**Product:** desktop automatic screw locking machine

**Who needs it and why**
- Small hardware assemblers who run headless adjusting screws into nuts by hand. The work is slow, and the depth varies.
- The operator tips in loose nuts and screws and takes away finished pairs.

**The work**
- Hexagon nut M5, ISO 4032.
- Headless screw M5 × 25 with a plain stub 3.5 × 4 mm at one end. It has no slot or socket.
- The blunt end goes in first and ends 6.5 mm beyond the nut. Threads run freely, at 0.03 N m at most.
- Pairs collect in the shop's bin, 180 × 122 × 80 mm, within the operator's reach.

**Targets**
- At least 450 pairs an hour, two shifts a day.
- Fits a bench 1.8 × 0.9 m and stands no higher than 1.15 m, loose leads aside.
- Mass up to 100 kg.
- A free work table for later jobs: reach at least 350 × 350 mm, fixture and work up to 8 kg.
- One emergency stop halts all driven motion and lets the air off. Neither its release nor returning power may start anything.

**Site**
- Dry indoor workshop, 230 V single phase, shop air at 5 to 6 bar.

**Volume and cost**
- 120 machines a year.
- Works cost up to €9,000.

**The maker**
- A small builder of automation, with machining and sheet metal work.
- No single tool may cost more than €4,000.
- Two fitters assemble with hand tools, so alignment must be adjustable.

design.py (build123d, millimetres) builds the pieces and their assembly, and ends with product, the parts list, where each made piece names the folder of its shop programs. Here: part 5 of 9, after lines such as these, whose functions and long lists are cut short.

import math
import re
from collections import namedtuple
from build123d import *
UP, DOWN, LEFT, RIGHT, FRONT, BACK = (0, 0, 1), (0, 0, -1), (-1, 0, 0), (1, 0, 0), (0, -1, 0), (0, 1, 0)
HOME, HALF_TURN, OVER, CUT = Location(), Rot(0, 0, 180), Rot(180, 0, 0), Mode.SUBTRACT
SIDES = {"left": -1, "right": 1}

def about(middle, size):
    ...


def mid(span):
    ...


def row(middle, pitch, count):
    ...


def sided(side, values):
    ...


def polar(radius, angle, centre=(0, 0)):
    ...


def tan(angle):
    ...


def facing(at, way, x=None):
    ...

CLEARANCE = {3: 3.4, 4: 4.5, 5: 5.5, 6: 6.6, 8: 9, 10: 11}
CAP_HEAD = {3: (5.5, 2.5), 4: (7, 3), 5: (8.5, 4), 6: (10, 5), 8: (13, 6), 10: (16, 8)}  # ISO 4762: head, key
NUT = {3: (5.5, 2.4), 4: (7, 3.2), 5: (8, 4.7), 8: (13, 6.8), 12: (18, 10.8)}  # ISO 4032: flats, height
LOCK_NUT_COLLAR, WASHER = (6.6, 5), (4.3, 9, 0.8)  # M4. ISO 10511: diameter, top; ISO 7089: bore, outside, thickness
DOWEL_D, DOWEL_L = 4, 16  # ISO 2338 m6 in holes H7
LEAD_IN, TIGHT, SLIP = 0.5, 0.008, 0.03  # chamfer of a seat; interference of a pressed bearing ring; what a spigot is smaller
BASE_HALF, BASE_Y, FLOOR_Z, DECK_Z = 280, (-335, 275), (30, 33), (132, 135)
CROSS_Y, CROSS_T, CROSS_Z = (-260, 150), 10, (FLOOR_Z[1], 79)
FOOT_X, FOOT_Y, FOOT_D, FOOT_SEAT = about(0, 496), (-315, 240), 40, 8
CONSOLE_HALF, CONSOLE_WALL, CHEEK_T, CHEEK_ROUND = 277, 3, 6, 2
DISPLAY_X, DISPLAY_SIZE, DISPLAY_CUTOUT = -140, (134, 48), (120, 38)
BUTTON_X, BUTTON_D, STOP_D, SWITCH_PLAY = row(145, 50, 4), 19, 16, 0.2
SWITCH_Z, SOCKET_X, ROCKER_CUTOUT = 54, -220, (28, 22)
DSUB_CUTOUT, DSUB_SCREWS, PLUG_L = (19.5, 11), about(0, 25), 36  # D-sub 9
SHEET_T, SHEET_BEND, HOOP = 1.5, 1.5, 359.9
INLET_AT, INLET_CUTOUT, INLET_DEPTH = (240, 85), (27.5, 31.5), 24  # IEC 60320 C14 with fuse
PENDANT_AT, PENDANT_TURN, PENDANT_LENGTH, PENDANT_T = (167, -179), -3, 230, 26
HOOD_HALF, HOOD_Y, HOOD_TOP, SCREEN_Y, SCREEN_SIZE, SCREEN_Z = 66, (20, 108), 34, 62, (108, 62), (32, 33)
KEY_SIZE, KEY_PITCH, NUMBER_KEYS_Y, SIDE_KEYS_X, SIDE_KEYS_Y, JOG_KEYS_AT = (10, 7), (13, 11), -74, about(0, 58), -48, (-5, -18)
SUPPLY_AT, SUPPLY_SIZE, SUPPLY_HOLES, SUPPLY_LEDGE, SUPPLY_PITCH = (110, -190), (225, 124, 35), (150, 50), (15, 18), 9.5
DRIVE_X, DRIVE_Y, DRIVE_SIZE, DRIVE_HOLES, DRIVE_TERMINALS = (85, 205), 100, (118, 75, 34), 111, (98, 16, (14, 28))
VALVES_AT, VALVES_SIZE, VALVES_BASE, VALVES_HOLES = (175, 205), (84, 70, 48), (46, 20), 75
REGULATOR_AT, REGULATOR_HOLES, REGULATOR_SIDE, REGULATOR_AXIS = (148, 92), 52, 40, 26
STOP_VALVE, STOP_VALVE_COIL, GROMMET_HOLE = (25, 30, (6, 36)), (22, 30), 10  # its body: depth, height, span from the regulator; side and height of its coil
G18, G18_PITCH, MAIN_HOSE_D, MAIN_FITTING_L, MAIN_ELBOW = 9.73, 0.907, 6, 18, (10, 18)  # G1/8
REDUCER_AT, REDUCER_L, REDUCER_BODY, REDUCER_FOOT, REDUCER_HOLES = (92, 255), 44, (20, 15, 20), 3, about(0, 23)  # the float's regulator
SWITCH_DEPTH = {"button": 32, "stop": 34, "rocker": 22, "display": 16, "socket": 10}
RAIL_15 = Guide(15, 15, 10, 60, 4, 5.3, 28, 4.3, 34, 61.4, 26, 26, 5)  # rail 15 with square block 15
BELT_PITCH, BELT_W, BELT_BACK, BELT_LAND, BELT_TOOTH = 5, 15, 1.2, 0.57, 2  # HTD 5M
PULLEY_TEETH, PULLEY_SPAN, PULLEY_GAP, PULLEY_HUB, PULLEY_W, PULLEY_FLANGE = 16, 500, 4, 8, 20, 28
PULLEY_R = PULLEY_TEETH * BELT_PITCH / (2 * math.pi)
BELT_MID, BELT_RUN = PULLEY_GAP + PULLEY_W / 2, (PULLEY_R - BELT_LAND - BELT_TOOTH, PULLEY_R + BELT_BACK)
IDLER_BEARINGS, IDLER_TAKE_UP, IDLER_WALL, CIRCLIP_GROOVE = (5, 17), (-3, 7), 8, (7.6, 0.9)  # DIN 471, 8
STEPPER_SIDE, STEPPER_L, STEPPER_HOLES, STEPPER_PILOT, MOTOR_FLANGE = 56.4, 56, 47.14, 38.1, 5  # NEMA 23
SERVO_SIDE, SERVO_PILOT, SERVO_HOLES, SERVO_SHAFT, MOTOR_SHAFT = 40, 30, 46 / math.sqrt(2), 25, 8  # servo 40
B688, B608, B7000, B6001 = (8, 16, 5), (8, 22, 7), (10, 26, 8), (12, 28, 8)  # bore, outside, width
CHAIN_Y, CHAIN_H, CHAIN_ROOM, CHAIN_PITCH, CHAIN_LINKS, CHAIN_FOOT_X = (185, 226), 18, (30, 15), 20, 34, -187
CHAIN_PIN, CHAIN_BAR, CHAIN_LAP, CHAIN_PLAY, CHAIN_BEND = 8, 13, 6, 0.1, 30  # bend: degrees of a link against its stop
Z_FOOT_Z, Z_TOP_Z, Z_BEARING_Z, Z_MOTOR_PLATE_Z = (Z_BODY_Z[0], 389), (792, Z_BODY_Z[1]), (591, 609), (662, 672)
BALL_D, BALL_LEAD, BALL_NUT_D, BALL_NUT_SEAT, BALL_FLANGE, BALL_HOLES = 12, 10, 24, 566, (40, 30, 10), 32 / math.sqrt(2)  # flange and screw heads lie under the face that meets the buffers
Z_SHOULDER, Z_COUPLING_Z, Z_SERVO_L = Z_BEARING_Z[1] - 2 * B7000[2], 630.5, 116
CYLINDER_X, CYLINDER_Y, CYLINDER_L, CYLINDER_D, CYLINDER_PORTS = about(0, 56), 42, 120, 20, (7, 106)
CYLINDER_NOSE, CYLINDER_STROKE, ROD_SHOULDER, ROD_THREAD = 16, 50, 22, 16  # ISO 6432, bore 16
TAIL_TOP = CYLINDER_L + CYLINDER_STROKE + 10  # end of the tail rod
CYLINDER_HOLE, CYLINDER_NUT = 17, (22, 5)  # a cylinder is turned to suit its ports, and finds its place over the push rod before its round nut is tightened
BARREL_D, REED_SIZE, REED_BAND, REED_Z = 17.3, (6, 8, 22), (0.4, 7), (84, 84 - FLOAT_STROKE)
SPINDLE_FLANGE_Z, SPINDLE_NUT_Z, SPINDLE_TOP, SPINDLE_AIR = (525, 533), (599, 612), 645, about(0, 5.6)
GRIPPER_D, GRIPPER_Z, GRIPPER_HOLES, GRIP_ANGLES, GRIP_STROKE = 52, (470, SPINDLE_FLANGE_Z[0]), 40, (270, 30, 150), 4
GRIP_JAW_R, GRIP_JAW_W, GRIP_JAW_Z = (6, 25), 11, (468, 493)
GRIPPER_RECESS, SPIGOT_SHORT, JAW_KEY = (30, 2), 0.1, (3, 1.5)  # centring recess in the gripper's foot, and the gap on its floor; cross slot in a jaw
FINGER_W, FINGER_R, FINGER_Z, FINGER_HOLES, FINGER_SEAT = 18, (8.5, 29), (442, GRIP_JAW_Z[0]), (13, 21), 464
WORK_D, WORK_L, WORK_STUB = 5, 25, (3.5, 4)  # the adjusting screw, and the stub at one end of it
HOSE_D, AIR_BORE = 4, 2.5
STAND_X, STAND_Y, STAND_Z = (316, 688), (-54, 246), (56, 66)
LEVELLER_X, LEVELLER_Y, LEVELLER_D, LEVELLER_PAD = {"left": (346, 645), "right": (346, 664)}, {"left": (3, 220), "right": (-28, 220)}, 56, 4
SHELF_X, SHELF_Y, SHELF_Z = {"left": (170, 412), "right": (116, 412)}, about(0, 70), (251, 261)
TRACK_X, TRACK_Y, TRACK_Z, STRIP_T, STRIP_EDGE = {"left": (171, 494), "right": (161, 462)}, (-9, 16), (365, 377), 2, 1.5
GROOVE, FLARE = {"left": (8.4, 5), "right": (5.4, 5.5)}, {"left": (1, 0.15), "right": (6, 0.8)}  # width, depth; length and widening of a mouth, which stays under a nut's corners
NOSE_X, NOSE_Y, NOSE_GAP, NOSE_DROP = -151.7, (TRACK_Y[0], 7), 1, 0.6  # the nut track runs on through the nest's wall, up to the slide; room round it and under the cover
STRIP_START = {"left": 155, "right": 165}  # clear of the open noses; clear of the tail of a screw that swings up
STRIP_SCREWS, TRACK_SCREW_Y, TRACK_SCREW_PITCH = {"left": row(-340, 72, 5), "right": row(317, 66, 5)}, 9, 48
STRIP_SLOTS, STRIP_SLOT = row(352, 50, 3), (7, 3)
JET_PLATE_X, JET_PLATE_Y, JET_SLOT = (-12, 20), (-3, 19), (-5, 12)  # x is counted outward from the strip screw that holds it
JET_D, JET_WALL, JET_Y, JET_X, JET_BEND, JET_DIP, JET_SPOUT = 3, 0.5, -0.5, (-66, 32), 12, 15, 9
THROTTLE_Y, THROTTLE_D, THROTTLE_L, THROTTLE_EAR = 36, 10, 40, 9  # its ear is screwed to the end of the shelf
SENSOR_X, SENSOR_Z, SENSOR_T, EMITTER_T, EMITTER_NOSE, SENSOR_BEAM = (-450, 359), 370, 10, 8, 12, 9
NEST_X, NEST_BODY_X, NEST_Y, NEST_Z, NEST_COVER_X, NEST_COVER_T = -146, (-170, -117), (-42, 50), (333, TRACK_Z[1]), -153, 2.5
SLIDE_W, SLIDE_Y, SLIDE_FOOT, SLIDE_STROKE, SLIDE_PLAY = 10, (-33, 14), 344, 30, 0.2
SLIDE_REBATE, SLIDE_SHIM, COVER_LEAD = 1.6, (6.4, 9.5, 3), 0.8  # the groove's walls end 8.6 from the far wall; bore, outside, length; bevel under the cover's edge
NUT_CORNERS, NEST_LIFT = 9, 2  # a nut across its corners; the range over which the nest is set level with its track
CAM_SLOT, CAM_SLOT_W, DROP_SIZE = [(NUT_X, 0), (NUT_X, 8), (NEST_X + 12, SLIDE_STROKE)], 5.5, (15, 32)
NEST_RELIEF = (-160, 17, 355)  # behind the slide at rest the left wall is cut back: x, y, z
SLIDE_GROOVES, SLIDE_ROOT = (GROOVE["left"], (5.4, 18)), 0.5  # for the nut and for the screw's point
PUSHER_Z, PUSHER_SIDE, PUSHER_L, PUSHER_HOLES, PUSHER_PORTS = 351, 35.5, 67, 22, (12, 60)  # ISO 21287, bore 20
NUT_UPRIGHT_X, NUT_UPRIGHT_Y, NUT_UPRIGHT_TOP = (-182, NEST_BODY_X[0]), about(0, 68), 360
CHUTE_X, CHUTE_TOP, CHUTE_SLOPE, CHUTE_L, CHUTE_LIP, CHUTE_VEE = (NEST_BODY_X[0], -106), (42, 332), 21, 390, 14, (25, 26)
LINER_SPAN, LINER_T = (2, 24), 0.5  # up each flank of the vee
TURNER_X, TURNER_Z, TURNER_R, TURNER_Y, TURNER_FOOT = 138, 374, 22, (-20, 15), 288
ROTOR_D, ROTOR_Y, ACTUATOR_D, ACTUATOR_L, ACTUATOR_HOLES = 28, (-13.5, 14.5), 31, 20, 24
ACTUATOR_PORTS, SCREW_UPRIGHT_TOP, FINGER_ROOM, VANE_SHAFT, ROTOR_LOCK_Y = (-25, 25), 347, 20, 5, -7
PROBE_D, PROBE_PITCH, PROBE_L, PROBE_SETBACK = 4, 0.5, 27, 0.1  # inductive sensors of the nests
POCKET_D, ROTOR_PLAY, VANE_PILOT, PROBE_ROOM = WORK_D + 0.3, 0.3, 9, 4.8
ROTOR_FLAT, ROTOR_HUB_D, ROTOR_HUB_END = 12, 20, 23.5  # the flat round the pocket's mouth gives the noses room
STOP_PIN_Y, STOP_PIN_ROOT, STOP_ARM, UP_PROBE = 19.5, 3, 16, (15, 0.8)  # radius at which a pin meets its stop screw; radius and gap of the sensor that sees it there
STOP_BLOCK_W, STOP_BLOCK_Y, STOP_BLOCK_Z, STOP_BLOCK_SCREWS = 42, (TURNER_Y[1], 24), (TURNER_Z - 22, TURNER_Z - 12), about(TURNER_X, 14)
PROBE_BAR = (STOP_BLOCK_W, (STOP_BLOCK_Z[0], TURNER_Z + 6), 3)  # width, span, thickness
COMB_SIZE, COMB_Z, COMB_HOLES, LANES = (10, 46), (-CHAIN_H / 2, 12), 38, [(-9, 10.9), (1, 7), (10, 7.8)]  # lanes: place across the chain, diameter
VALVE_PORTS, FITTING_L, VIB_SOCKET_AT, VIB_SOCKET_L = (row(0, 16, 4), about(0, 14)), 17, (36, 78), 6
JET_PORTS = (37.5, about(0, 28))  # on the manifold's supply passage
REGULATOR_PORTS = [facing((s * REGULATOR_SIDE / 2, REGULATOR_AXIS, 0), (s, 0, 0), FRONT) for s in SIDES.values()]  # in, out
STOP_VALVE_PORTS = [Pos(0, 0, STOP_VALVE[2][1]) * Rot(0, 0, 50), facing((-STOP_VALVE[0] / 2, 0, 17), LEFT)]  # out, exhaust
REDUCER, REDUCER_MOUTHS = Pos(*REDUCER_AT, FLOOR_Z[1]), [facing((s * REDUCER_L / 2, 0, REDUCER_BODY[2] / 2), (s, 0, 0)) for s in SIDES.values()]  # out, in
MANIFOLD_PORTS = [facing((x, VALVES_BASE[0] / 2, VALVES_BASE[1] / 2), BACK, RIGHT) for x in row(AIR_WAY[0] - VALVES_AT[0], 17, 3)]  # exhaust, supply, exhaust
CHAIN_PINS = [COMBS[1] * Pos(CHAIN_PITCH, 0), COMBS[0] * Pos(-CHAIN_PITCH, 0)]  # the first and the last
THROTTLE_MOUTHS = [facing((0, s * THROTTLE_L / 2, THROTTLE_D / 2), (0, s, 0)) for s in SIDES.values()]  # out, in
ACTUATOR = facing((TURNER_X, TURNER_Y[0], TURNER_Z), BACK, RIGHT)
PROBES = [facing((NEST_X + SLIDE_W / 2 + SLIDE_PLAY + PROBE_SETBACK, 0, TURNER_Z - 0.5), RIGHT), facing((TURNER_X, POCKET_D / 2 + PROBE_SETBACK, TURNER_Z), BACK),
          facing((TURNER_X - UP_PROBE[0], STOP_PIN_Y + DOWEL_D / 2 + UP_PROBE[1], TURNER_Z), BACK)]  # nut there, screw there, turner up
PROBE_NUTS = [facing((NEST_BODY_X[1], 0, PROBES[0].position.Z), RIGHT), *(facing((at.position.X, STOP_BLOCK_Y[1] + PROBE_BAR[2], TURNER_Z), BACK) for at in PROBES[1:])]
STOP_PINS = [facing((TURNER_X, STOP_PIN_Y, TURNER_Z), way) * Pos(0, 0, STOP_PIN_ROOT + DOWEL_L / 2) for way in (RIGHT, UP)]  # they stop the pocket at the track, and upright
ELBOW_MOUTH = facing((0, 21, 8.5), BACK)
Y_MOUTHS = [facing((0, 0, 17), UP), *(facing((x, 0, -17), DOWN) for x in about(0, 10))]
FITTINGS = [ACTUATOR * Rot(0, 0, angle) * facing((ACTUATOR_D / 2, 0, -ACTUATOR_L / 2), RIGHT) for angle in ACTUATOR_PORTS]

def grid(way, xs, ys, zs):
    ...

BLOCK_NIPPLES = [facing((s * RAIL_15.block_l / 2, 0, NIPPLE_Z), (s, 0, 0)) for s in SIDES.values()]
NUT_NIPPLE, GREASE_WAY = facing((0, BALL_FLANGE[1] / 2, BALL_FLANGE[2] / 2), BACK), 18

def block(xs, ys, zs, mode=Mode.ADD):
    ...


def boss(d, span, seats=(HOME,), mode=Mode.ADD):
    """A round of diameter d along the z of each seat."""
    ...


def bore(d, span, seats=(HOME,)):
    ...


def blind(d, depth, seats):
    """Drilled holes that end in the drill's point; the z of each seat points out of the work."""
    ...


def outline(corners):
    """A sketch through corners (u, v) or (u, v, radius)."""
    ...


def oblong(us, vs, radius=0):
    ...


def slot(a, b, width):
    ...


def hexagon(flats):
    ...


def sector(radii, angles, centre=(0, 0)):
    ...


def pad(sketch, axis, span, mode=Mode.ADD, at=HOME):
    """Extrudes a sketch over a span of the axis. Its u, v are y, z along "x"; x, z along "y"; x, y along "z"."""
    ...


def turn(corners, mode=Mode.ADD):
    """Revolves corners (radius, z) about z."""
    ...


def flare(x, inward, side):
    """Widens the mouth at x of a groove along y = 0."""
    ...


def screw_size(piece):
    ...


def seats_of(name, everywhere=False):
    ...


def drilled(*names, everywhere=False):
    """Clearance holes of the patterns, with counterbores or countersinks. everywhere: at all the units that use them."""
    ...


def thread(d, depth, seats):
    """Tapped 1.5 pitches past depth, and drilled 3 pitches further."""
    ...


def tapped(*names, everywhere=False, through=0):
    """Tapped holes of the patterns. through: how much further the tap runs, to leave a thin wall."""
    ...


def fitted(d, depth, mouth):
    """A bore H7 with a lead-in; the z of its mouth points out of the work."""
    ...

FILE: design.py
def track(side):
    xs, (width, depth) = sided(side, TRACK_X[side]), GROOVE[side]
    with BuildPart() as part:
        block(xs, TRACK_Y, TRACK_Z)
        if side == "left":
            block((xs[1], NOSE_X), NOSE_Y, TRACK_Z)
            fillet(part.edges().filter_by(Axis.Z).sort_by_distance((xs[1], NOSE_Y[1], mid(TRACK_Z)))[0], 2)
            block((-STRIP_START[side], NOSE_X), NOSE_Y, (TRACK_Z[1] - NOSE_DROP, TRACK_Z[1]), CUT)
        block(sided(side, (0, TRACK_X[side][1])), about(0, width), (TRACK_Z[1] - depth, TRACK_Z[1]), CUT)
        flare(SIDES[side] * TRACK_X[side][1], -SIDES[side], side)
        drilled(f"{side} track")
        tapped(f"{side} strip", "jets", everywhere=True, through=6)
        tapped("sensors", "emitters", "track ties", everywhere=True)
        bore(2, TRACK_Y, grid(BACK, [x + SENSOR_BEAM for x in SENSOR_X], 0, TRACK_Z[1] - 3))  # the queue sensor's beam
    return part.part


def make_nut_track():
    return track("left")


def make_screw_track():
    return track("right")


def track_strip(side):
    """Keeps the parts in the groove; cross slots set how far it covers them."""
    zs, (length, width) = (TRACK_Z[1], TRACK_Z[1] + STRIP_T), STRIP_SLOT
    with BuildPart() as part:
        block(sided(side, (STRIP_START[side], TRACK_X[side][1])), (STRIP_EDGE, TRACK_Y[1]), zs)
        block(sided(side, (0, TRACK_X[side][0])), (NOSE_Y[1], TRACK_Y[1]), zs, CUT)
        for x in STRIP_SCREWS[side]:
            pad(slot(*((x, y) for y in about(TRACK_SCREW_Y, 4)), CLEARANCE[3]), "z", zs, CUT)
        for middle in sided(side, STRIP_SLOTS):
            pad(slot(*((x, TRACK_SCREW_Y) for x in about(middle, length)), width), "z", zs, CUT)
    return part.part


def make_nut_track_strip():
    return track_strip("left")


def make_screw_track_strip():
    return track_strip("right")


def jet_plate(side):
    """Carries an air jet; its slot sets how near to the nest the jet blows."""
    zs = (0, SHEET_T)
    with BuildPart() as part:
        pad(oblong(sided(side, JET_PLATE_X), JET_PLATE_Y, 2), "z", zs)
        pad(slot(*((x, TRACK_SCREW_Y) for x in sided(side, JET_SLOT)), CLEARANCE[3]), "z", zs, CUT)
    return part.part


def make_left_jet_plate():
    return jet_plate("left")


def make_right_jet_plate():
    return jet_plate("right")


def make_jet_tube():
    """It dips to the groove, and blows the leading part into its nest."""
    with BuildPart() as part:
        with BuildLine(Plane.XZ) as path:
            Line((JET_X[1], 0), (JET_X[0], 0))
            bend = CenterArc((JET_X[0], -JET_BEND), JET_BEND, 90, JET_DIP)
            Line(bend @ 1, bend @ 1 + (bend % 1) * JET_SPOUT)
        with BuildSketch(Plane.YZ.offset(JET_X[1])):
            Circle(JET_D / 2)
            Circle(JET_D / 2 - JET_WALL, mode=CUT)
        sweep(path=path.wire())
    return part.part


# ---- Nests and chute
def make_nut_upright():
    with BuildPart() as part:
        block(NUT_UPRIGHT_X, NUT_UPRIGHT_Y, (SHELF_Z[1], NUT_UPRIGHT_TOP))
        for _, y, z in (seat.position for seat in seats_of("nest")):
            pad(slot(*((y, level) for level in about(z, NEST_LIFT)), CLEARANCE[5]), "x", NUT_UPRIGHT_X, CUT)
        tapped("nut upright", "chute", everywhere=True)
    return part.part


def make_nest_body():
    way = about(NEST_X, SLIDE_W + 2 * SLIDE_PLAY)
    with BuildPart() as part:
        block(NEST_BODY_X, NEST_Y, NEST_Z)
        block(way, NEST_Y, (SLIDE_FOOT, NEST_Z[1]), CUT)
        block((NEST_BODY_X[0], NEST_X), (NOSE_Y[0] - NOSE_GAP, NOSE_Y[1] + NOSE_GAP), (TRACK_Z[0] - NOSE_GAP - NEST_LIFT / 2, NEST_Z[1]), CUT)
        pad(oblong((NEST_RELIEF[0], NEST_X), (NEST_RELIEF[1], NEST_Y[1] + 5), 3.5), "z", (NEST_RELIEF[2], NEST_Z[1]), CUT)
        pad(oblong((NEST_X, way[1] + DROP_SIZE[0]), (5, 5 + DROP_SIZE[1]), 5.5), "z", NEST_Z, CUT)  # the pair drops through here
        bore(PROBE_D, (-1, PROBE_L), PROBES[:1])  # M4 x 0.5
        tapped("nest", "nest cover", "pusher")
    return part.part

def make_nut_slide():
    """Its cross groove holds one nut by its flats, with room below for the screw's point; its rebate passes the corner of the next."""
    xs, mouth = about(NEST_X, SLIDE_W), facing((NEST_X, SLIDE_Y[0], PUSHER_Z), FRONT)
    with BuildPart() as part:
        block(xs, SLIDE_Y, (SLIDE_FOOT, NEST_Z[1] - SLIDE_PLAY))
        for width, depth in SLIDE_GROOVES:
            pad(oblong(about(0, width), (NEST_Z[1] - depth, NEST_Z[1] + 1), SLIDE_ROOT), "x", xs, CUT)
        block((xs[0], xs[0] + SLIDE_REBATE), SLIDE_Y, (NEST_Z[1] - GROOVE["left"][1], NEST_Z[1]), CUT)
        thread(6, 10, [mouth])
        blind(5, 15, [mouth])
    return part.part


def make_slide_shim():
    """Between rod and slide; it is faced to suit its cylinder, so that the slide's groove lines up with the track."""
    return make_ring(*SLIDE_SHIM)


def make_nest_cover():
    """The screw goes down through the straight end of its slot; the slanted leg pushes the finished pair off the slide."""
    zs = (NEST_Z[1], NEST_Z[1] + NEST_COVER_T)
    with BuildPart() as part:
        pad(oblong((NEST_COVER_X, NEST_BODY_X[1]), NEST_Y, 1.5), "z", zs)
        pad(outline([(NEST_COVER_X, zs[0]), (NEST_COVER_X + COVER_LEAD, zs[0]), (NEST_COVER_X, zs[0] + COVER_LEAD)]), "y", NEST_Y, CUT)
        for a, b in zip(CAM_SLOT, CAM_SLOT[1:]):
            pad(slot(a, b, CAM_SLOT_W), "z", zs, CUT)
        drilled("nest cover")
    return part.part


def make_chute():
    """A shallow vee between two lips; it runs along -y from its upper end."""
    (left, right), t, r = CHUTE_X, SHEET_T, SHEET_BEND
    crease, fall = left + CHUTE_VEE[0], CHUTE_VEE[1] - CHUTE_LIP
    with BuildPart() as part:
        with BuildSketch() as section:
            add(outline([(left, 10), (left, -CHUTE_LIP, r + t), (crease, -CHUTE_LIP - fall, r + t), (right, -CHUTE_LIP, r + t), (right, 10)]))
            offset(amount=-t, mode=CUT)
            add(oblong(CHUTE_X, (0, 10)), mode=CUT)
        pad(section.sketch, "y", (-CHUTE_L, 0))
        drilled("chute")
    return part.part


def make_chute_liner():
    """Self-adhesive slide tape: dry steel runs on it from 11 degrees on."""
    with BuildPart() as part:
        block(LINER_SPAN, about(0, CHUTE_L), (0, LINER_T))
    return part.part


def make_screw_upright():
    with BuildPart() as part:
        block(about(TURNER_X, 2 * TURNER_R), (SHELF_Y[0], TURNER_Y[0]), (SHELF_Z[1], SCREW_UPRIGHT_TOP))
        drilled("turner")
        tapped("screw upright")
    return part.part


ON_TURNER = [facing((TURNER_X, 0, TURNER_Z), BACK)]


def make_turner_housing():
    with BuildPart() as part:
        block(about(TURNER_X, 2 * TURNER_R), TURNER_Y, (TURNER_FOOT, TURNER_Z))
        boss(2 * TURNER_R, TURNER_Y, ON_TURNER)
        fitted(ROTOR_D, TURNER_Y[1] - ROTOR_Y[0] + 0.5, ON_TURNER[0] * Pos(0, 0, TURNER_Y[1]))
        fitted(VANE_PILOT, TURNER_Y[1] - TURNER_Y[0], ACTUATOR * OVER)
        pad(slot((0, TURNER_Z), (0, TURNER_Z + TURNER_R), WORK_D + 1), "x", (TURNER_X, TURNER_X + TURNER_R), CUT)  # the screw swings up through this
        bore(FINGER_ROOM, (0, TURNER_R), [Pos(TURNER_X, 0, TURNER_Z)])
        tapped("turner", "sensor bar")
        tapped("actuator", through=1)
    return part.part


def make_turner_rotor():
    """Takes one screw in its pocket. The actuator's shaft alone carries it; the sensor looks along its axis at the pocket's last 5 mm."""
    mouth = facing((TURNER_X + ROTOR_FLAT, 0, TURNER_Z), RIGHT)
    with BuildPart() as part:
        boss(ROTOR_D - ROTOR_PLAY, ROTOR_Y, ON_TURNER)
        chamfer(part.edges().filter_by(GeomType.CIRCLE), 0.5)
        boss(ROTOR_HUB_D, (ROTOR_Y[1], ROTOR_HUB_END), ON_TURNER)
        block((TURNER_X + ROTOR_FLAT, TURNER_X + TURNER_R), ROTOR_Y, about(TURNER_Z, ROTOR_D), CUT)
        bore(DOWEL_D, (-DOWEL_L / 2 - STOP_PIN_ROOT, DOWEL_L / 2), STOP_PINS)
        bore(POCKET_D, (TURNER_R - ROTOR_FLAT - WORK_L, 0), [mouth])  # the screw's blunt end stops on its flat floor
        with Locations(mouth):
            Cone(POCKET_D / 2, POCKET_D / 2 + 1, 1, align=(Align.CENTER, Align.CENTER, Align.MAX), mode=CUT)
        bore(PROBE_ROOM, (0, ROTOR_HUB_END), ON_TURNER)
        bore(VANE_SHAFT, (ROTOR_Y[0], -4), ON_TURNER)
        bore(3, (0, ROTOR_D), [Pos(TURNER_X, ROTOR_LOCK_Y, TURNER_Z)])  # M3
    return part.part


def make_turner_stop_block():
    """Its two locked screws end the rotor's swing, well inside the actuator's own stops; a turn of either sets 1.8 degrees."""
    with BuildPart() as part:
        block(about(TURNER_X, STOP_BLOCK_W), STOP_BLOCK_Y, STOP_BLOCK_Z)
        drilled("sensor bar")
        tapped("turner stops", through=1)
    return part.part


def make_sensor_bar():
    """Holds one sensor on the rotor's axis, and one behind the pin that stops it upright."""
    (width, zs, t), back = PROBE_BAR, STOP_BLOCK_Y[1]
    with BuildPart() as part:
        pad(oblong(about(TURNER_X, width), zs, 2), "y", (back, back + t))
        bore(PROBE_D, (-t, 0), PROBE_NUTS[1:])  # M4 x 0.5
        drilled("sensor bar")
    return part.part


# ---- Bought: fasteners and bearings
def make_nut(d, flats, height):
    with BuildPart() as part:
        pad(hexagon(flats), "z", (0, height))
        bore(d, (0, height))
    return part.part


def make_locking_nut():
    (flats, height), (collar, top) = NUT[4], LOCK_NUT_COLLAR
    with BuildPart() as part:
        pad(hexagon(flats), "z", (0, height))
        boss(collar, (height, top))
        bore(4, (0, top))
    return part.part


def make_fastener(piece):
    """The head bears on z = 0, the shank points down."""
    if piece.startswith("Locking"):
        return make_locking_nut()
    if piece.startswith("Nut"):
        d = int(piece.partition("M")[2])
        return make_nut(d, *NUT[d])
    (d, length), kind = screw_size(piece), piece.split()[0]
    with BuildPart() as part:
        boss(d, (-length, 0))
        top, key = 0, 0.6 * d
        if kind == "Cap":
            boss(CAP_HEAD[d][0], (0, d))
            top, key = d, CAP_HEAD[d][1]
        elif kind in ("Button", "Earth"):
            top = 0.55 * d
            boss(1.9 * d, (0, top))
            fillet(part.edges().sort_by(Axis.Z)[-1], 0.45 * d)
        elif kind == "Countersunk":
            Cone(d / 2, 1.12 * d, 0.62 * d, align=(Align.CENTER, Align.CENTER, Align.MAX))
        elif kind == "Hex":
            pad(hexagon(NUT[d][0]), "z", (0, 2 * d / 3))
        if kind not in ("Stud", "Hex"):
            pad(hexagon(d / 2 if kind == "Set" else key), "z", (top - 0.45 * d, top), CUT)
    return part.part


def make_work_screw():
    d, length = WORK_STUB
    with BuildPart() as part:
        boss(WORK_D, (-WORK_L, -length))
        chamfer(part.edges().filter_by(GeomType.CIRCLE), LEAD_IN)
        boss(d, (-length, 0))
        chamfer(part.edges().sort_by(Axis.Z)[-1], 0.3)
    return part.part


def make_ring(inside, outside, width):
    with BuildPart() as part:
        boss(outside, (0, width))
        bore(inside, (0, width))
    return part.part


def make_inner_ring(bore_d, outside, width):
    return make_ring(bore_d, bore_d + 0.32 * (outside - bore_d), width)


def make_outer_ring(bore_d, outside, width):
    return make_ring(bore_d + 0.32 * (outside - bore_d) + 0.1, outside, width)


def make_circlip():
    with BuildPart() as part:
        boss(10.2, (0, 0.8))
        block(about(0, 6.6), (-6.2, 0), (0, 0.8))
        bore(7.6, (0, 0.8))
        block(about(0, 1.8), (-6.2, 0), (0, 0.8), CUT)
        bore(1.2, (0, 0.8), grid(UP, about(0, 4.2), -5, 0))
    return part.part


def make_dowel():
    with BuildPart() as part:
        boss(DOWEL_D + 0.01, (0, DOWEL_L))
        chamfer(part.edges().filter_by(GeomType.CIRCLE), 0.4)
    return part.part


def make_grease_nipple():
    with BuildPart() as part:
        turn([(0.6, -4), (2, -4), (2, 0), (1.5, 0), (1.5, 4), (2.2, 5), (1.5, 6.5), (0.6, 6.5)])
        pad(hexagon(6), "z", (0, 2.5))
        bore(1.2, (0, 2.5))
    return part.part


def make_o_ring(inside, cord, stretch=0):
    with BuildPart() as part:
        Torus((inside + stretch + cord) / 2, cord / 2)
    return part.part


def make_buffer(d, height, stud_d, stud, socket=0):
    """Rubber between bonded plates; its stud points down from z = 0."""
    with BuildPart() as part:
        boss(d, (0, height))
        boss(stud_d, (-stud, 0))
        if socket:
            bore(stud_d, (height - socket, height))
    return part.part


def make_deck_post():
    with BuildPart() as part:
        pad(hexagon(7), "z", (0, DECK_Z[0] - CROSS_Z[1]))
        boss(4, (-8, 0))
    return part.part


def make_rubber_foot():
    top, seat = FLOOR_Z[0], FLOOR_Z[0] - FOOT_SEAT
    with BuildPart() as part:
        turn([(7, 0), (FOOT_D / 2 - 3, 0, 2), (FOOT_D / 2, top), (2.7, top), (2.7, seat), (7, seat)])
    return part.part


def make_levelling_foot():
    r = LEVELLER_D / 2
    with BuildPart() as part:
        turn([(0, LEVELLER_PAD), (r, LEVELLER_PAD), (r, 12, 4), (13, 29, 4), (0, 29)])
        pad(hexagon(17), "z", (29, 37))
        boss(12, (37, STAND_Z[1] - 1))
    return part.part


def make_levelling_pad():
    with BuildPart() as part:
        boss(LEVELLER_D, (0, LEVELLER_PAD))
    return part.part


# ---- Bought: guides and drives
def make_rail(guide, length, holes):
    """Along x, its foot on z = 0."""
    xs, seats = about(0, length), grid(UP, row(0, guide.pitch, holes), 0, guide.height)
    with BuildPart() as part:
        block(xs, about(0, guide.width), (0, guide.height))
        for side in SIDES:
            block(xs, sided(side, (guide.waist / 2, guide.width)), about(0.6 * guide.height, 0.3 * guide.height), CUT)
        bore(guide.screw + 0.5, (-guide.height, 0), seats)
        bore(CAP_HEAD[guide.screw][0] + 0.5, (-guide.sink, 0), seats)
    return part.part


def make_rail_block(guide):
    xs = about(0, guide.block_l)
    with BuildPart() as part:
        block(xs, about(0, guide.block_w), (guide.gap, guide.top - 0.5))
        block(about(0, 0.65 * guide.block_l), about(0, guide.block_w), (guide.gap, guide.top))
        block(xs, about(0, guide.width + 0.1), (0, guide.height + 0.05), CUT)
        for side in SIDES:
            block(xs, sided(side, (guide.waist / 2 + 0.05, guide.width)), about(0.6 * guide.height, 0.3 * guide.height - 0.1))
        bore(guide.screw, (-guide.deep, 0), grid(UP, about(0, guide.along), about(0, guide.across), guide.top))
        if guide == RAIL_15:
            bore(4, (-5, 0), BLOCK_NIPPLES)
    return part.part


def motor_case(side, length, holes, hole_d, pilot, pilot_h):
    """Its flange is on z = 0; the corners are relieved for the screws."""
    corners = grid(UP, about(0, holes), about(0, holes), 0)
    with BuildPart() as part:
        pad(oblong(about(0, side), about(0, side), 3), "z", (-length, 0))
        for angle in range(0, 360, 90):
            pad(oblong((holes / 2 - 4, side), (holes / 2 - 4, side), 4), "z", (-length, -MOTOR_FLANGE), CUT, Rot(0, 0, angle))
        boss(pilot - SLIP, (0, pilot_h))
        bore(hole_d, (-MOTOR_FLANGE, 0), corners)
        bore(MOTOR_SHAFT + 0.1, (-30, pilot_h))
    return part.part


def make_stepper_case():
    return motor_case(STEPPER_SIDE, STEPPER_L, STEPPER_HOLES, 5.1, STEPPER_PILOT, 1.6)


def make_servo_case(length):
    return motor_case(SERVO_SIDE, length, SERVO_HOLES, 4.5, SERVO_PILOT, 2.5)


def make_motor_shaft(length, flat=0):
    with BuildPart() as part:
        boss(MOTOR_SHAFT, (-29.9, length))
        if flat:
            block(about(0, MOTOR_SHAFT), (3.5, 5), (length - flat, length), CUT)
    return part.part


def toothed_rim(z):
    """Teeth and flanges of a pulley, from z upward."""
    teeth, outside = (z + 1.5, z + PULLEY_W - 1.5), PULLEY_R - BELT_LAND
    boss(2 * outside, teeth)
    for k in range(PULLEY_TEETH):
        pad(slot((outside - 0.6, 0), (outside + 2, 0), 3.2), "z", teeth, CUT, Rot(0, 0, (k + 0.5) * 360 / PULLEY_TEETH))
    boss(PULLEY_FLANGE, (z, teeth[0]))
    boss(PULLEY_FLANGE, (teeth[1], z + PULLEY_W))


def make_drive_pulley():
    with BuildPart() as part:
        toothed_rim(PULLEY_GAP + PULLEY_HUB)
        boss(17, (PULLEY_GAP, PULLEY_GAP + PULLEY_HUB))
        bore(MOTOR_SHAFT, (0, 40))
        bore(4, (-6, 0), seats_of("pulleys"))
    return part.part


def make_idler_pulley():
    with BuildPart() as part:
        toothed_rim(PULLEY_GAP)
        bore(13, (0, 40))
        bore(B688[1] - TIGHT, (0, IDLER_BEARINGS[0] + B688[2]))
        bore(B688[1] - TIGHT, (IDLER_BEARINGS[1], 40))
    return part.part


def make_belt():
    def point(s, h):
        """s along the pitch line from the top of the idler, h outside it."""
        half, s = divmod(s, PULLEY_SPAN + math.pi * PULLEY_R)
        x, y = (s - PULLEY_SPAN / 2, PULLEY_R + h) if s < PULLEY_SPAN else polar(PULLEY_R + h, 90 - math.degrees((s - PULLEY_SPAN) / PULLEY_R), (PULLEY_SPAN / 2, 0))
        return (-x, -y) if half else (x, y)

    land, tip, zs = 0.05 - BELT_LAND, -BELT_LAND - BELT_TOOTH, about(BELT_MID, BELT_W)
    teeth = [point((k + 0.5) * BELT_PITCH + u, h) for k in range(2 * PULLEY_SPAN // BELT_PITCH + PULLEY_TEETH) for u, h in ((-1.45, land), (-0.7, tip), (0.7, tip), (1.45, land))]
    with BuildPart() as part:
        pad(slot((-PULLEY_SPAN / 2, 0), (PULLEY_SPAN / 2, 0), 2 * BELT_RUN[1]), "z", zs)
        pad(outline(teeth), "z", zs, CUT)
    return part.part


def make_ball_screw():
    with BuildPart() as part:
        boss(B608[0] + TIGHT, (Z_FOOT_Z[1] - 10, Z_FOOT_Z[1]))
        boss(BALL_D, (Z_FOOT_Z[1], Z_SHOULDER))
        boss(B7000[0], (Z_SHOULDER, Z_SHOULDER + 36))  # screw end 10
        boss(MOTOR_SHAFT, (Z_SHOULDER + 36, Z_SHOULDER + 51))
    return part.part


def make_ball_nut():
    d, flats, t = BALL_FLANGE
    with BuildPart() as part:
        boss(d, (0, t))
        block(about(0, d), about(0, flats), (0, t), Mode.INTERSECT)
        boss(BALL_NUT_D - SLIP, (t - 40, 0))
        bore(4, (-5, 0), [NUT_NIPPLE])
        bore(BALL_D, (t - 40, t))
        bore(4.5, (0, t), grid(UP, about(0, BALL_HOLES), about(0, BALL_HOLES), 0))
    return part.part


def make_coupling(d, length):
    """Two slit clamp hubs with a flexible middle."""
    with BuildPart() as part:
        boss(d - 4, (0, length))
        for zs in ((0, 0.4 * length), (0.6 * length, length)):
            boss(d, zs)
            block(about(0, 1), (-d, 0), zs, CUT)
            bore(6, (5, d), grid(RIGHT, 0, -d / 3, mid(zs)))
        bore(MOTOR_SHAFT, (0, length))
    return part.part


def chain_bends(shift=0):
    """The angle at each link's first pin, from the fixed end, with the head so far to the right."""
    span = CHAIN_PINS[1].position - CHAIN_PINS[0].position
    lying, bent = 0, math.pi * span.Z / 2
    for _ in range(20):
        headings = [180 * min(max(((k + 0.5) * CHAIN_PITCH - lying) / bent, 0), 1) for k in range(CHAIN_LINKS)]
        x, z = map(sum, zip(*(polar(CHAIN_PITCH, heading) for heading in headings)))
        more = math.pi * (span.Z - z) / 2
        lying, bent = lying + (span.X + shift - x - more) / 2, bent + more
    return [after - before for before, after in zip([0, *headings], headings)]


def chain_places():
    places, pin = [], CHAIN_PINS[0]
    for bend in chain_bends():
        places.append(pin * Rot(0, -bend, 0))
        pin = places[-1] * Pos(CHAIN_PITCH, 0)
    return places


def chain_plate(pin, other):
    """A side plate that is round about one pin, and hollow for the next link's plate at the other."""
    with BuildSketch() as plate:
        add(oblong((pin, other + math.copysign(CHAIN_LAP, pin - other)), about(0, CHAIN_H)))
        with Locations((pin, 0)):
            Circle(CHAIN_H / 2)
        with Locations((other, 0)):
            Circle(CHAIN_H / 2 + 2 * CHAIN_PLAY, mode=CUT)
    return plate.sketch


def make_chain_link():
    """Its eyes are at the origin, its pins one pitch along x; z points into the loop, where it is open between bars."""
    (width, height), outside, middle = CHAIN_ROOM, (CHAIN_Y[1] - CHAIN_Y[0]) / 2, CHAIN_PITCH / 2
    outer, inner, parting = chain_plate(0, CHAIN_PITCH), chain_plate(CHAIN_PITCH, 0), about(mid((width / 2, outside)), 3 * CHAIN_PLAY)
    with BuildPart() as part:
        for side in SIDES:
            pad(outer, "y", sided(side, (parting[1], outside)))
            pad(outer & inner, "y", sided(side, parting))
            pad(inner, "y", sided(side, (width / 2, parting[0])))
            boss(CHAIN_PIN, sided(side, (parting[0], outside)), grid(BACK, CHAIN_PITCH, 0, 0))
            block(about(middle, CHAIN_PITCH - CHAIN_H * tan(CHAIN_BEND / 2)), sided(side, (width / 2 - 2, width / 2)), (height / 2, CHAIN_H / 2))  # stops
        bore(CHAIN_PIN + CHAIN_PLAY, (-outside, outside), grid(BACK, 0, 0, 0))
        block(about(middle, CHAIN_PITCH - 2 * CHAIN_PLAY), about(0, width), (-CHAIN_H / 2, -height / 2))
        block(about(middle, CHAIN_BAR), about(0, width), (height / 2, CHAIN_H / 2))
    return part.part


def chain_end(spare):
    """A link whose spare end, toward -x or +x, gives way to a comb that grips hoses and cables."""
    link = Pos(-CHAIN_PITCH * (spare > 0), 0) * make_chain_link()
    with BuildPart() as part:
        add(link)
        block((0, spare * CHAIN_H), about(0, COMB_SIZE[1]), COMB_Z, CUT)
        block(*map(about, (0, 0), COMB_SIZE), COMB_Z)
        for y, d in LANES:
            bore(d, about(0, COMB_SIZE[0]), grid(RIGHT, 0, y, 0))
        bore(CLEARANCE[3], COMB_Z, grid(UP, 0, about(0, COMB_HOLES), 0))
    return part.part


def make_fixed_chain_end():
    return chain_end(-1)


def make_moving_chain_end():
    return chain_end(1)


# ---- Bought: air
def make_float_cylinder():
    """Its shoulder is on z = 0, its nose points down."""
    with BuildPart() as part:
        boss(BARREL_D, (0, CYLINDER_PORTS[1]))
        boss(CYLINDER_D, (-7, 7), grid(UP, 0, 0, CYLINDER_PORTS))
        boss(CYLINDER_NOSE, (-15, CYLINDER_L))
        bore(6.1, (-15, CYLINDER_L))
        bore(16, (28, 40 + CYLINDER_STROKE))
        bore(5, (-5, 0), grid(RIGHT, CYLINDER_D / 2, 0, CYLINDER_PORTS))
    return part.part


def make_cylinder_nut():
    d, height = CYLINDER_NUT
    with BuildPart() as part:
        add(make_ring(CYLINDER_NOSE, d, height))
        for angle in range(0, 360, 90):  # for a hook spanner
            pad(oblong((d / 2 - 1.5, d), about(0, 3)), "z", (0, height), CUT, Rot(0, 0, angle))
    return part.part


def make_float_piston():
    with BuildPart() as part:
        boss(6, (-ROD_SHOULDER - ROD_THREAD, TAIL_TOP))
        boss(15.9, (28 + CYLINDER_STROKE, 40 + CYLINDER_STROKE))
    return part.part


def make_pusher_cylinder():
    corners = grid(UP, about(0, PUSHER_HOLES), about(0, PUSHER_HOLES), 0)
    with BuildPart() as part:
        pad(oblong(about(0, PUSHER_SIDE), about(0, PUSHER_SIDE), 2), "z", (-PUSHER_L, 0))
        for x in about(0, 17):  # sensor grooves
            for y in about(0, PUSHER_SIDE):
                block(about(x, 4), about(y, 5), (-PUSHER_L, 0), CUT)
        bore(4.2, (-PUSHER_L, 0), corners)
        bore(7.5, (-PUSHER_L, 4.5 - PUSHER_L), corners)
        bore(18, (-PUSHER_L, 2 - PUSHER_L))
        bore(10.1, (-20, 0))
        bore(20, (-26 - SLIDE_STROKE, -16))
        bore(5, (-5, 0), grid(LEFT, -PUSHER_SIDE / 2, 0, [-z for z in PUSHER_PORTS]))
    return part.part


def make_pusher_piston():
    tip = SLIDE_Y[0] - SLIDE_SHIM[2] - NEST_Y[0]
    with BuildPart() as part:
        boss(10, (-26 - SLIDE_STROKE, tip))
        boss(19.9, (-26 - SLIDE_STROKE, -16 - SLIDE_STROKE))
        bore(6, (tip - 12, tip))
    return part.part


def make_vane_actuator():
    with BuildPart() as part:
        boss(ACTUATOR_D, (-ACTUATOR_L, 0))
        boss(VANE_PILOT - SLIP, (-ACTUATOR_L - 3, 3))
        bore(5.1, (-16, 3))
        seats = [ACTUATOR.inverse() * seat for seat in seats_of("actuator")]
        bore(3.4, (-ACTUATOR_L, 0), seats)
        bore(5.8, (0, 5), seats)
        bore(5, (-5, 0), [ACTUATOR.inverse() * seat for seat in FITTINGS])
    return part.part


def make_vane_shaft():
    with BuildPart() as part:
        boss(VANE_SHAFT, (-15.9, 15.5))
        block(about(0, 6), (-3, -2), (7, 16), CUT)
    return part.part


def make_gripper_case():
    with BuildPart() as part:
        boss(GRIPPER_D, GRIPPER_Z)
        for angle in GRIP_ANGLES:
            at = Rot(0, 0, angle)
            pad(oblong(about(0, GRIP_JAW_W + 0.1), (GRIPPER_Z[0], GRIP_JAW_Z[1] + 0.05)), "x", (GRIP_JAW_R[0], GRIPPER_D), CUT, at)
            pad(oblong(about(0, GRIP_JAW_W + 4.1), about(GRIP_JAW_Z[1] - 6, 4.1)), "x", (GRIP_JAW_R[0], 17 + GRIP_STROKE), CUT, at)
            for off in (-32, 32):  # sensor grooves
                pad(oblong(about(GRIPPER_D / 2, 6), about(0, 4)), "z", (GRIP_JAW_Z[1], GRIPPER_Z[1]), CUT, Rot(0, 0, angle + off))
            bore(3, (-3, 0), [Rot(0, 0, angle + 60) * facing((GRIPPER_D / 2, 0, mid(GRIP_JAW_Z)), RIGHT)])  # for a dust cover
        bore(4, (-14, 0), seats_of("gripper"))
        bore(GRIPPER_RECESS[0], (GRIPPER_Z[1] - GRIPPER_RECESS[1], GRIPPER_Z[1]))
        bore(2, (-8, 0), grid(UP, SPINDLE_AIR, 0, GRIPPER_Z[1]))  # air ports in its foot
    return part.part


def make_gripper_jaw():
    with BuildPart() as part:
        block(GRIP_JAW_R, about(0, GRIP_JAW_W), GRIP_JAW_Z)
        block((GRIP_JAW_R[0], 17), about(0, GRIP_JAW_W + 4), about(GRIP_JAW_Z[1] - 6, 4))
        block(about(mid(FINGER_HOLES), JAW_KEY[0]), about(0, GRIP_JAW_W), (GRIP_JAW_Z[0], GRIP_JAW_Z[0] + JAW_KEY[1] + 0.5), CUT)
        bore(3, (0, 8), grid(UP, FINGER_HOLES, 0, GRIP_JAW_Z[0]))
        bore(4, (-6, 0), grid(RIGHT, GRIP_JAW_R[1], 0, GRIP_JAW_Z[1] - 5))
    return part.part


def make_push_in_elbow():
    """Its M5 stud points down from z = 0; the tube leaves along y."""
    with BuildPart() as part:
        boss(5, (-3.5, 0))
        pad(hexagon(8), "z", (0, 3))
        boss(10, (3, 14))
        boss(9.6, (-ELBOW_MOUTH.position.Y, 0), [ELBOW_MOUTH])
        bore(HOSE_D, (-ELBOW_MOUTH.position.Y - 1.5, 0), [ELBOW_MOUTH])
        bore(2, (-3.5, 8))
    return part.part


def make_flow_control():
    with BuildPart() as part:
        add(make_push_in_elbow())
        boss(8, (14, 20))
    return part.part


def make_push_in_fitting():
    with BuildPart() as part:
        boss(5, (-3.5, 0))
        pad(hexagon(9), "z", (0, 10))
        boss(8.5, (10, FITTING_L))
        bore(HOSE_D, (4, FITTING_L))
        bore(2, (-3.5, 4))
    return part.part


def make_y_fitting():
    with BuildPart() as part:
        pad(slot((-5, 0), (5, 0), 9), "z", (-3, 3))
        boss(8.6, (-17, -3), Y_MOUTHS)
        boss(9.6, (-6, 0), Y_MOUTHS)
        bore(HOSE_D, (-13, 0), Y_MOUTHS)
    return part.part


def make_jet_throttle():
    """It lies on z = 0; the air runs along y, and the knob points up."""
    d = THROTTLE_D
    with BuildPart() as part:
        pad(oblong((-d / 2, THROTTLE_EAR + 4), about(0, 18), 2), "z", (0, d))
        boss(d - 1.4, (-THROTTLE_L / 2, 0), THROTTLE_MOUTHS)
        boss(d - 0.4, (-6, -2), THROTTLE_MOUTHS)
        pad(hexagon(8), "z", (d, d + 5))
        boss(3, (d + 5, d + 10))
        boss(6, (d + 10, d + 16))
        bore(HOSE_D, (-13, 0), THROTTLE_MOUTHS)
        bore(1.5, (-THROTTLE_L / 2, 0), THROTTLE_MOUTHS)
        bore(3.2, (-d, 0), seats_of("throttles"))
    return part.part


def make_valve_manifold():
    (w, d, h), (base_d, base_h) = VALVES_SIZE, VALVES_BASE
    with BuildPart() as part:
        block(about(0, w), about(0, base_d), (0, base_h))
        for x in VALVE_PORTS[0]:
            block(about(x, 15), about(0, d), (base_h, h))
        bore(HOSE_D, (-13, 0), grid(UP, *VALVE_PORTS, h) + grid(UP, *JET_PORTS, base_h))
        bore(G18, (-9, 0), MANIFOLD_PORTS)
        bore(4, (0, 10), grid(UP, about(0, VALVES_HOLES), 0, 0))
    return part.part


def make_filter_regulator():
    """Its bracket lies on y = 0; the gauge looks to the back."""
    axis, ys = [Pos(0, REGULATOR_AXIS, 0)], about(REGULATOR_AXIS, REGULATOR_SIDE)
    with BuildPart() as part:
        block(about(0, REGULATOR_HOLES + 12), (0, ys[0]), about(0, 20))
        block(about(0, REGULATOR_SIDE), ys, about(0, 26))
        boss(26, (13, 42), axis)
        boss(32, (-70, -13), axis)
        boss(10, (-84, -70), axis)
        boss(25, (0, 12), grid(BACK, 0, ys[1], 0))
        bore(G18, (-9, 0), REGULATOR_PORTS)
        bore(4, (0, ys[0]), grid(BACK, about(0, REGULATOR_HOLES), 0, 0))
    return part.part


def make_float_regulator():
    """It stands on z = 0; the air runs along x, and the knob with its lock nut points up."""
    w, d, h = REDUCER_BODY
    with BuildPart() as part:
        pad(slot(*((0, y) for y in REDUCER_HOLES), 8), "z", (0, REDUCER_FOOT))
        pad(oblong(about(0, w), about(0, d), 2), "z", (0, h))
        boss(10, (-REDUCER_L / 2, 0), REDUCER_MOUTHS)
        pad(hexagon(12), "z", (h, h + 10))
        boss(5, (h + 10, h + 16))
        boss(11, (h + 16, h + 23))
        bore(HOSE_D, (-13, 0), REDUCER_MOUTHS)
        bore(3.2, (-REDUCER_FOOT, 0), seats_of("float regulator"))
    return part.part


def pipe_stud(flats, height):
    """A stud G1/8 that points down from z = 0, and its hexagon."""
    boss(G18, (-6, 0))
    pad(hexagon(flats), "z", (0, height))


def make_main_fitting():
    with BuildPart() as part:
        pipe_stud(12, 10)
        boss(11, (10, MAIN_FITTING_L))
        bore(MAIN_HOSE_D, (3, MAIN_FITTING_L))
        bore(4, (-6, 3))
    return part.part


def make_main_elbow():
    height, reach = MAIN_ELBOW
    mouth = [facing((0, reach, height), BACK)]
    with BuildPart() as part:
        pipe_stud(12, 3)
        boss(12, (3, height + 6))
        boss(11, (-reach, 0), mouth)
        bore(MAIN_HOSE_D, (-reach - 2.5, 0), mouth)
        bore(4, (-6, height))
    return part.part


def make_silencer():
    with BuildPart() as part:
        pipe_stud(12, 4)
        turn([(0, 4), (5, 4), (3.5, 16), (0, 16)])
        bore(5, (-6, 12))
    return part.part

def make_dump_valve():
    """Its sleeve shuts the air off and vents the machine; the shop's hose couples to its nipple."""
    with BuildPart() as part:
        pipe_stud(14, 6)
        turn([(0, 6), (6, 6), (6, 10), (10, 10, 2), (10, 30, 2), (6, 30), (6, 44), (4.5, 45), (4.5, 48), (6, 49), (6, 52), (5, 53), (5, 58), (0, 58)])
        bore(5, (-6, 58))
    return part.part


def make_stop_valve():
    """Screwed into the regulator's outlet. With its coil dead it shuts the air off and vents the machine; it fills it again slowly."""
    (depth, height, zs), (side, length) = STOP_VALVE, STOP_VALVE_COIL
    with BuildPart() as part:
        pipe_stud(14, zs[0])
        block(about(0, depth), about(0, height), zs)
        pad(oblong(about(0, side), (zs[1] - side, zs[1]), 2), "y", (height / 2, height / 2 + length))
        boss(14, (0, 6), grid(BACK, 0, height / 2 + length, zs[1] - side / 2))
        bore(G18, (-7, 0), STOP_VALVE_PORTS)
        bore(4, (-depth / 2, 0), STOP_VALVE_PORTS[1:])
        bore(5, (-6, zs[1]))
    return part.part


# ---- Bought: electrics. A panel device bears on z = 0, with its body behind the panel
def make_push_button():
    with BuildPart() as part:
        boss(22, (0, 2))
        chamfer(part.edges().sort_by(Axis.Z)[-1], 1)
        turn([(6.5, 1), (8, 1), (8, 2), (6.5, 2)], CUT)
        boss(BUTTON_D, (-16, 0))
        boss(16, (-SWITCH_DEPTH["button"], -16))
    return part.part


def make_emergency_stop():
    with BuildPart() as part:
        turn([(0, -SWITCH_DEPTH["stop"]), (7, -SWITCH_DEPTH["stop"]), (7, -14), (STOP_D / 2, -14), (STOP_D / 2, 0), (10, 0), (10, 9), (15, 10), (15, 21, 3), (11, 21, 1), (9, 19.5, 2), (0, 19.5)])
    return part.part


def snap_in(size, cutout, depth, panel, radius=2):
    """A bezel, its body, and two barbs that catch behind the panel."""
    pad(oblong(about(0, size[0]), about(0, size[1]), radius), "z", (0, 2))
    pad(oblong(about(0, cutout[0] - 0.3), about(0, cutout[1] - 0.3), 1.5), "z", (-depth, 0))
    for angle in (0, 180):
        edge = cutout[0] / 2
        pad(outline([(edge - 1, -panel - 0.1), (edge + 0.6, -panel - 0.1), (edge - 1, -panel - 7)]), "y", about(0, 8), at=Rot(0, 0, angle))


def make_rocker_frame():
    with BuildPart() as part:
        snap_in((31, 25), ROCKER_CUTOUT, SWITCH_DEPTH["rocker"], CONSOLE_WALL)
        block(about(0, 23), about(0, 19), (0, 2), CUT)
    return part.part


def make_rocker():
    with BuildPart() as part:
        pad(outline([(-11.5, 0), (11.5, 0), (11.5, 7), (0, 4), (-11.5, 3)]), "y", about(0, 19))
    return part.part


def make_mains_inlet():
    with BuildPart() as part:
        snap_in((31, 35), INLET_CUTOUT, INLET_DEPTH, SHEET_T)
        pad(outline([(-12, -2), (12, -2), (12, 9), (7, 14), (-7, 14), (-12, 9)]), "z", (-15, 2), CUT)
    return part.part


def make_display_case():
    with BuildPart() as part:
        snap_in(DISPLAY_SIZE, DISPLAY_CUTOUT, SWITCH_DEPTH["display"], CONSOLE_WALL, 4)
    return part.part


def make_display_keys():
    with BuildPart() as part:
        block(about(0, 106), about(0, 39), (2, 2.5))
        for x, y in [(4, 11), (4, 0), (17, 6), (30, 6), (43, 11), (43, 0), (15, -10), (32, -10)]:
            pad(oblong(about(x, 10), about(y, 7), 1.5), "z", (2.5, 4))
        boss(8, (2.5, 4), grid(UP, row(-30, 11, 3), -8, 0))
    return part.part


def make_display_window():
    with BuildPart() as part:
        block(about(-30, 35), about(7, 16), (2.5, 3))
    return part.part


def make_dsub_socket():
    posts = grid(UP, DSUB_SCREWS, 0, 0)
    with BuildPart() as part:
        pad(oblong(about(0, 31), about(0, 12.5), 1), "z", (0, 1))
        pad(oblong(about(0, 17), about(0, 9), 2), "z", (-SWITCH_DEPTH["socket"], 4))
        boss(5, (1, 4), posts)
        boss(3, (-5, 0), posts)
        bore(3, (0.5, 4), posts)
    return part.part


def make_dsub_plug():
    posts = grid(UP, DSUB_SCREWS, 0, 0)
    with BuildPart() as part:
        pad(oblong(about(0, 33), about(0, 15), 3), "z", (0, 13))
        pad(oblong(about(0, 18), about(0, 15), 3), "z", (13, 23))
        boss(11, (23, PLUG_L))
        boss(6, (13, 32), posts)
        boss(3, (-3, 0), posts)
    return part.part


def make_pendant_case():
    end = PENDANT_LENGTH / 2
    half = [(49, -end, 14), (47, -50, 200), (45, -5, 60), (50, 10, 12), (68, 22, 12), (68, end - 4, 18)]
    shape = outline([*half, (0, end, 300), *((-x, y, r) for x, y, r in half[::-1])])
    seam = oblong(about(0, PENDANT_LENGTH), about(0, PENDANT_LENGTH + 2)) - offset(shape, -0.6)
    with BuildPart() as hood:
        pad(oblong(about(0, 2 * HOOD_HALF), HOOD_Y, 16), "z", (PENDANT_T - 6, HOOD_TOP))
        fillet(hood.edges().group_by(Axis.Z)[-1], 5)
    with BuildPart() as part:
        pad(shape, "z", (0, PENDANT_T))
        fillet(part.edges().group_by(Axis.Z)[-1] + part.edges().group_by(Axis.Z)[0], 4)
        pad(seam, "z", about(PENDANT_T / 2, 1), CUT)
        add(hood.part)
        block(about(0, SCREEN_SIZE[0]), about(SCREEN_Y, SCREEN_SIZE[1]), (SCREEN_Z[0], HOOD_TOP), CUT)
        pad(oblong(about(0, 58), (end - 10, end + 24), 10), "z", (6, 20))  # hanger
        pad(slot((-15, end + 13), (15, end + 13), 8), "z", (0, PENDANT_T), CUT)
        bore(3, (-5, 0), grid(FRONT, DSUB_SCREWS, -end, PENDANT_T / 2))
    return part.part


def make_pendant_screen():
    with BuildPart() as part:
        block(about(0, SCREEN_SIZE[0]), about(SCREEN_Y, SCREEN_SIZE[1]), SCREEN_Z)
    return part.part


def make_pendant_keypad():
    """A block of numbers, a cross that jogs X and Y, keys for Z, and functions round them."""
    half, top, (across, along), (x, y) = [(44, -109, 9), (40, -10, 80), (44, 16, 3)], PENDANT_T + 0.5, KEY_PITCH, JOG_KEYS_AT
    numbers = grid(UP, row(0, across, 3), row(NUMBER_KEYS_Y, along, 5), 0)
    jog = grid(UP, x, about(y, 2 * along), 0) + grid(UP, about(x, across + 2), y, 0) + grid(UP, across + 3, row(y, along, 3), 0)
    functions = grid(UP, SIDE_KEYS_X, row(SIDE_KEYS_Y, along + 1, 9), 0) + grid(UP, row(0, across + 2, 5), y + 2.5 * along, 0)
    with BuildPart() as part:
        pad(outline(half + [(-u, v, r) for u, v, r in half[::-1]]), "z", (PENDANT_T, top))
        with BuildSketch(Plane.XY.offset(top)):
            with Locations(*numbers, *jog, *functions):
                RectangleRounded(*KEY_SIZE, 2)
        extrude(amount=1)
    return part.part


def make_power_supply():
    """Nine screws between barriers at its right end, from the front: L, N, earth, three 0 V, three 24 V."""
    (length, w, h), (ledge, ledge_h) = SUPPLY_SIZE, SUPPLY_LEDGE
    xs = (length / 2 - ledge, length / 2)
    with BuildPart() as part:
        block(about(0, length), about(0, w), (0, h))
        block(xs, about(0, w), (ledge_h, h), CUT)
        for y in row(0, SUPPLY_PITCH, 10):
            block(xs, about(y, 1), (ledge_h, ledge_h + 6))
        for radius in (10, 16, 22):  # fan grille
            for angle in range(10, 360, 90):
                pad(sector((radius, radius + 4), (angle, angle + 70), (-50, 0)), "z", (h - 2, h), CUT)
        bore(4, (0, 6), grid(UP, *map(about, (0, 0), SUPPLY_HOLES), 0))
    return part.part


def make_motor_drive():
    (w, d, h), (strip_w, strip_d, strip_z) = DRIVE_SIZE, DRIVE_TERMINALS
    with BuildPart() as part:
        block(about(0, w), about(0, d), (0, 4))
        block(about(0, w - 16), about(0, d), (4, h))
        for x in row(0, 8, 12):  # cooling fins
            block(about(x, 5), (d / 2 - 14, d / 2), (4, h), CUT)
        block(about(0, strip_w), (-d / 2 - strip_d, -d / 2), strip_z)
        bore(3.5, (0, 4), grid(UP, about(0, DRIVE_HOLES), 0, 0))
    return part.part
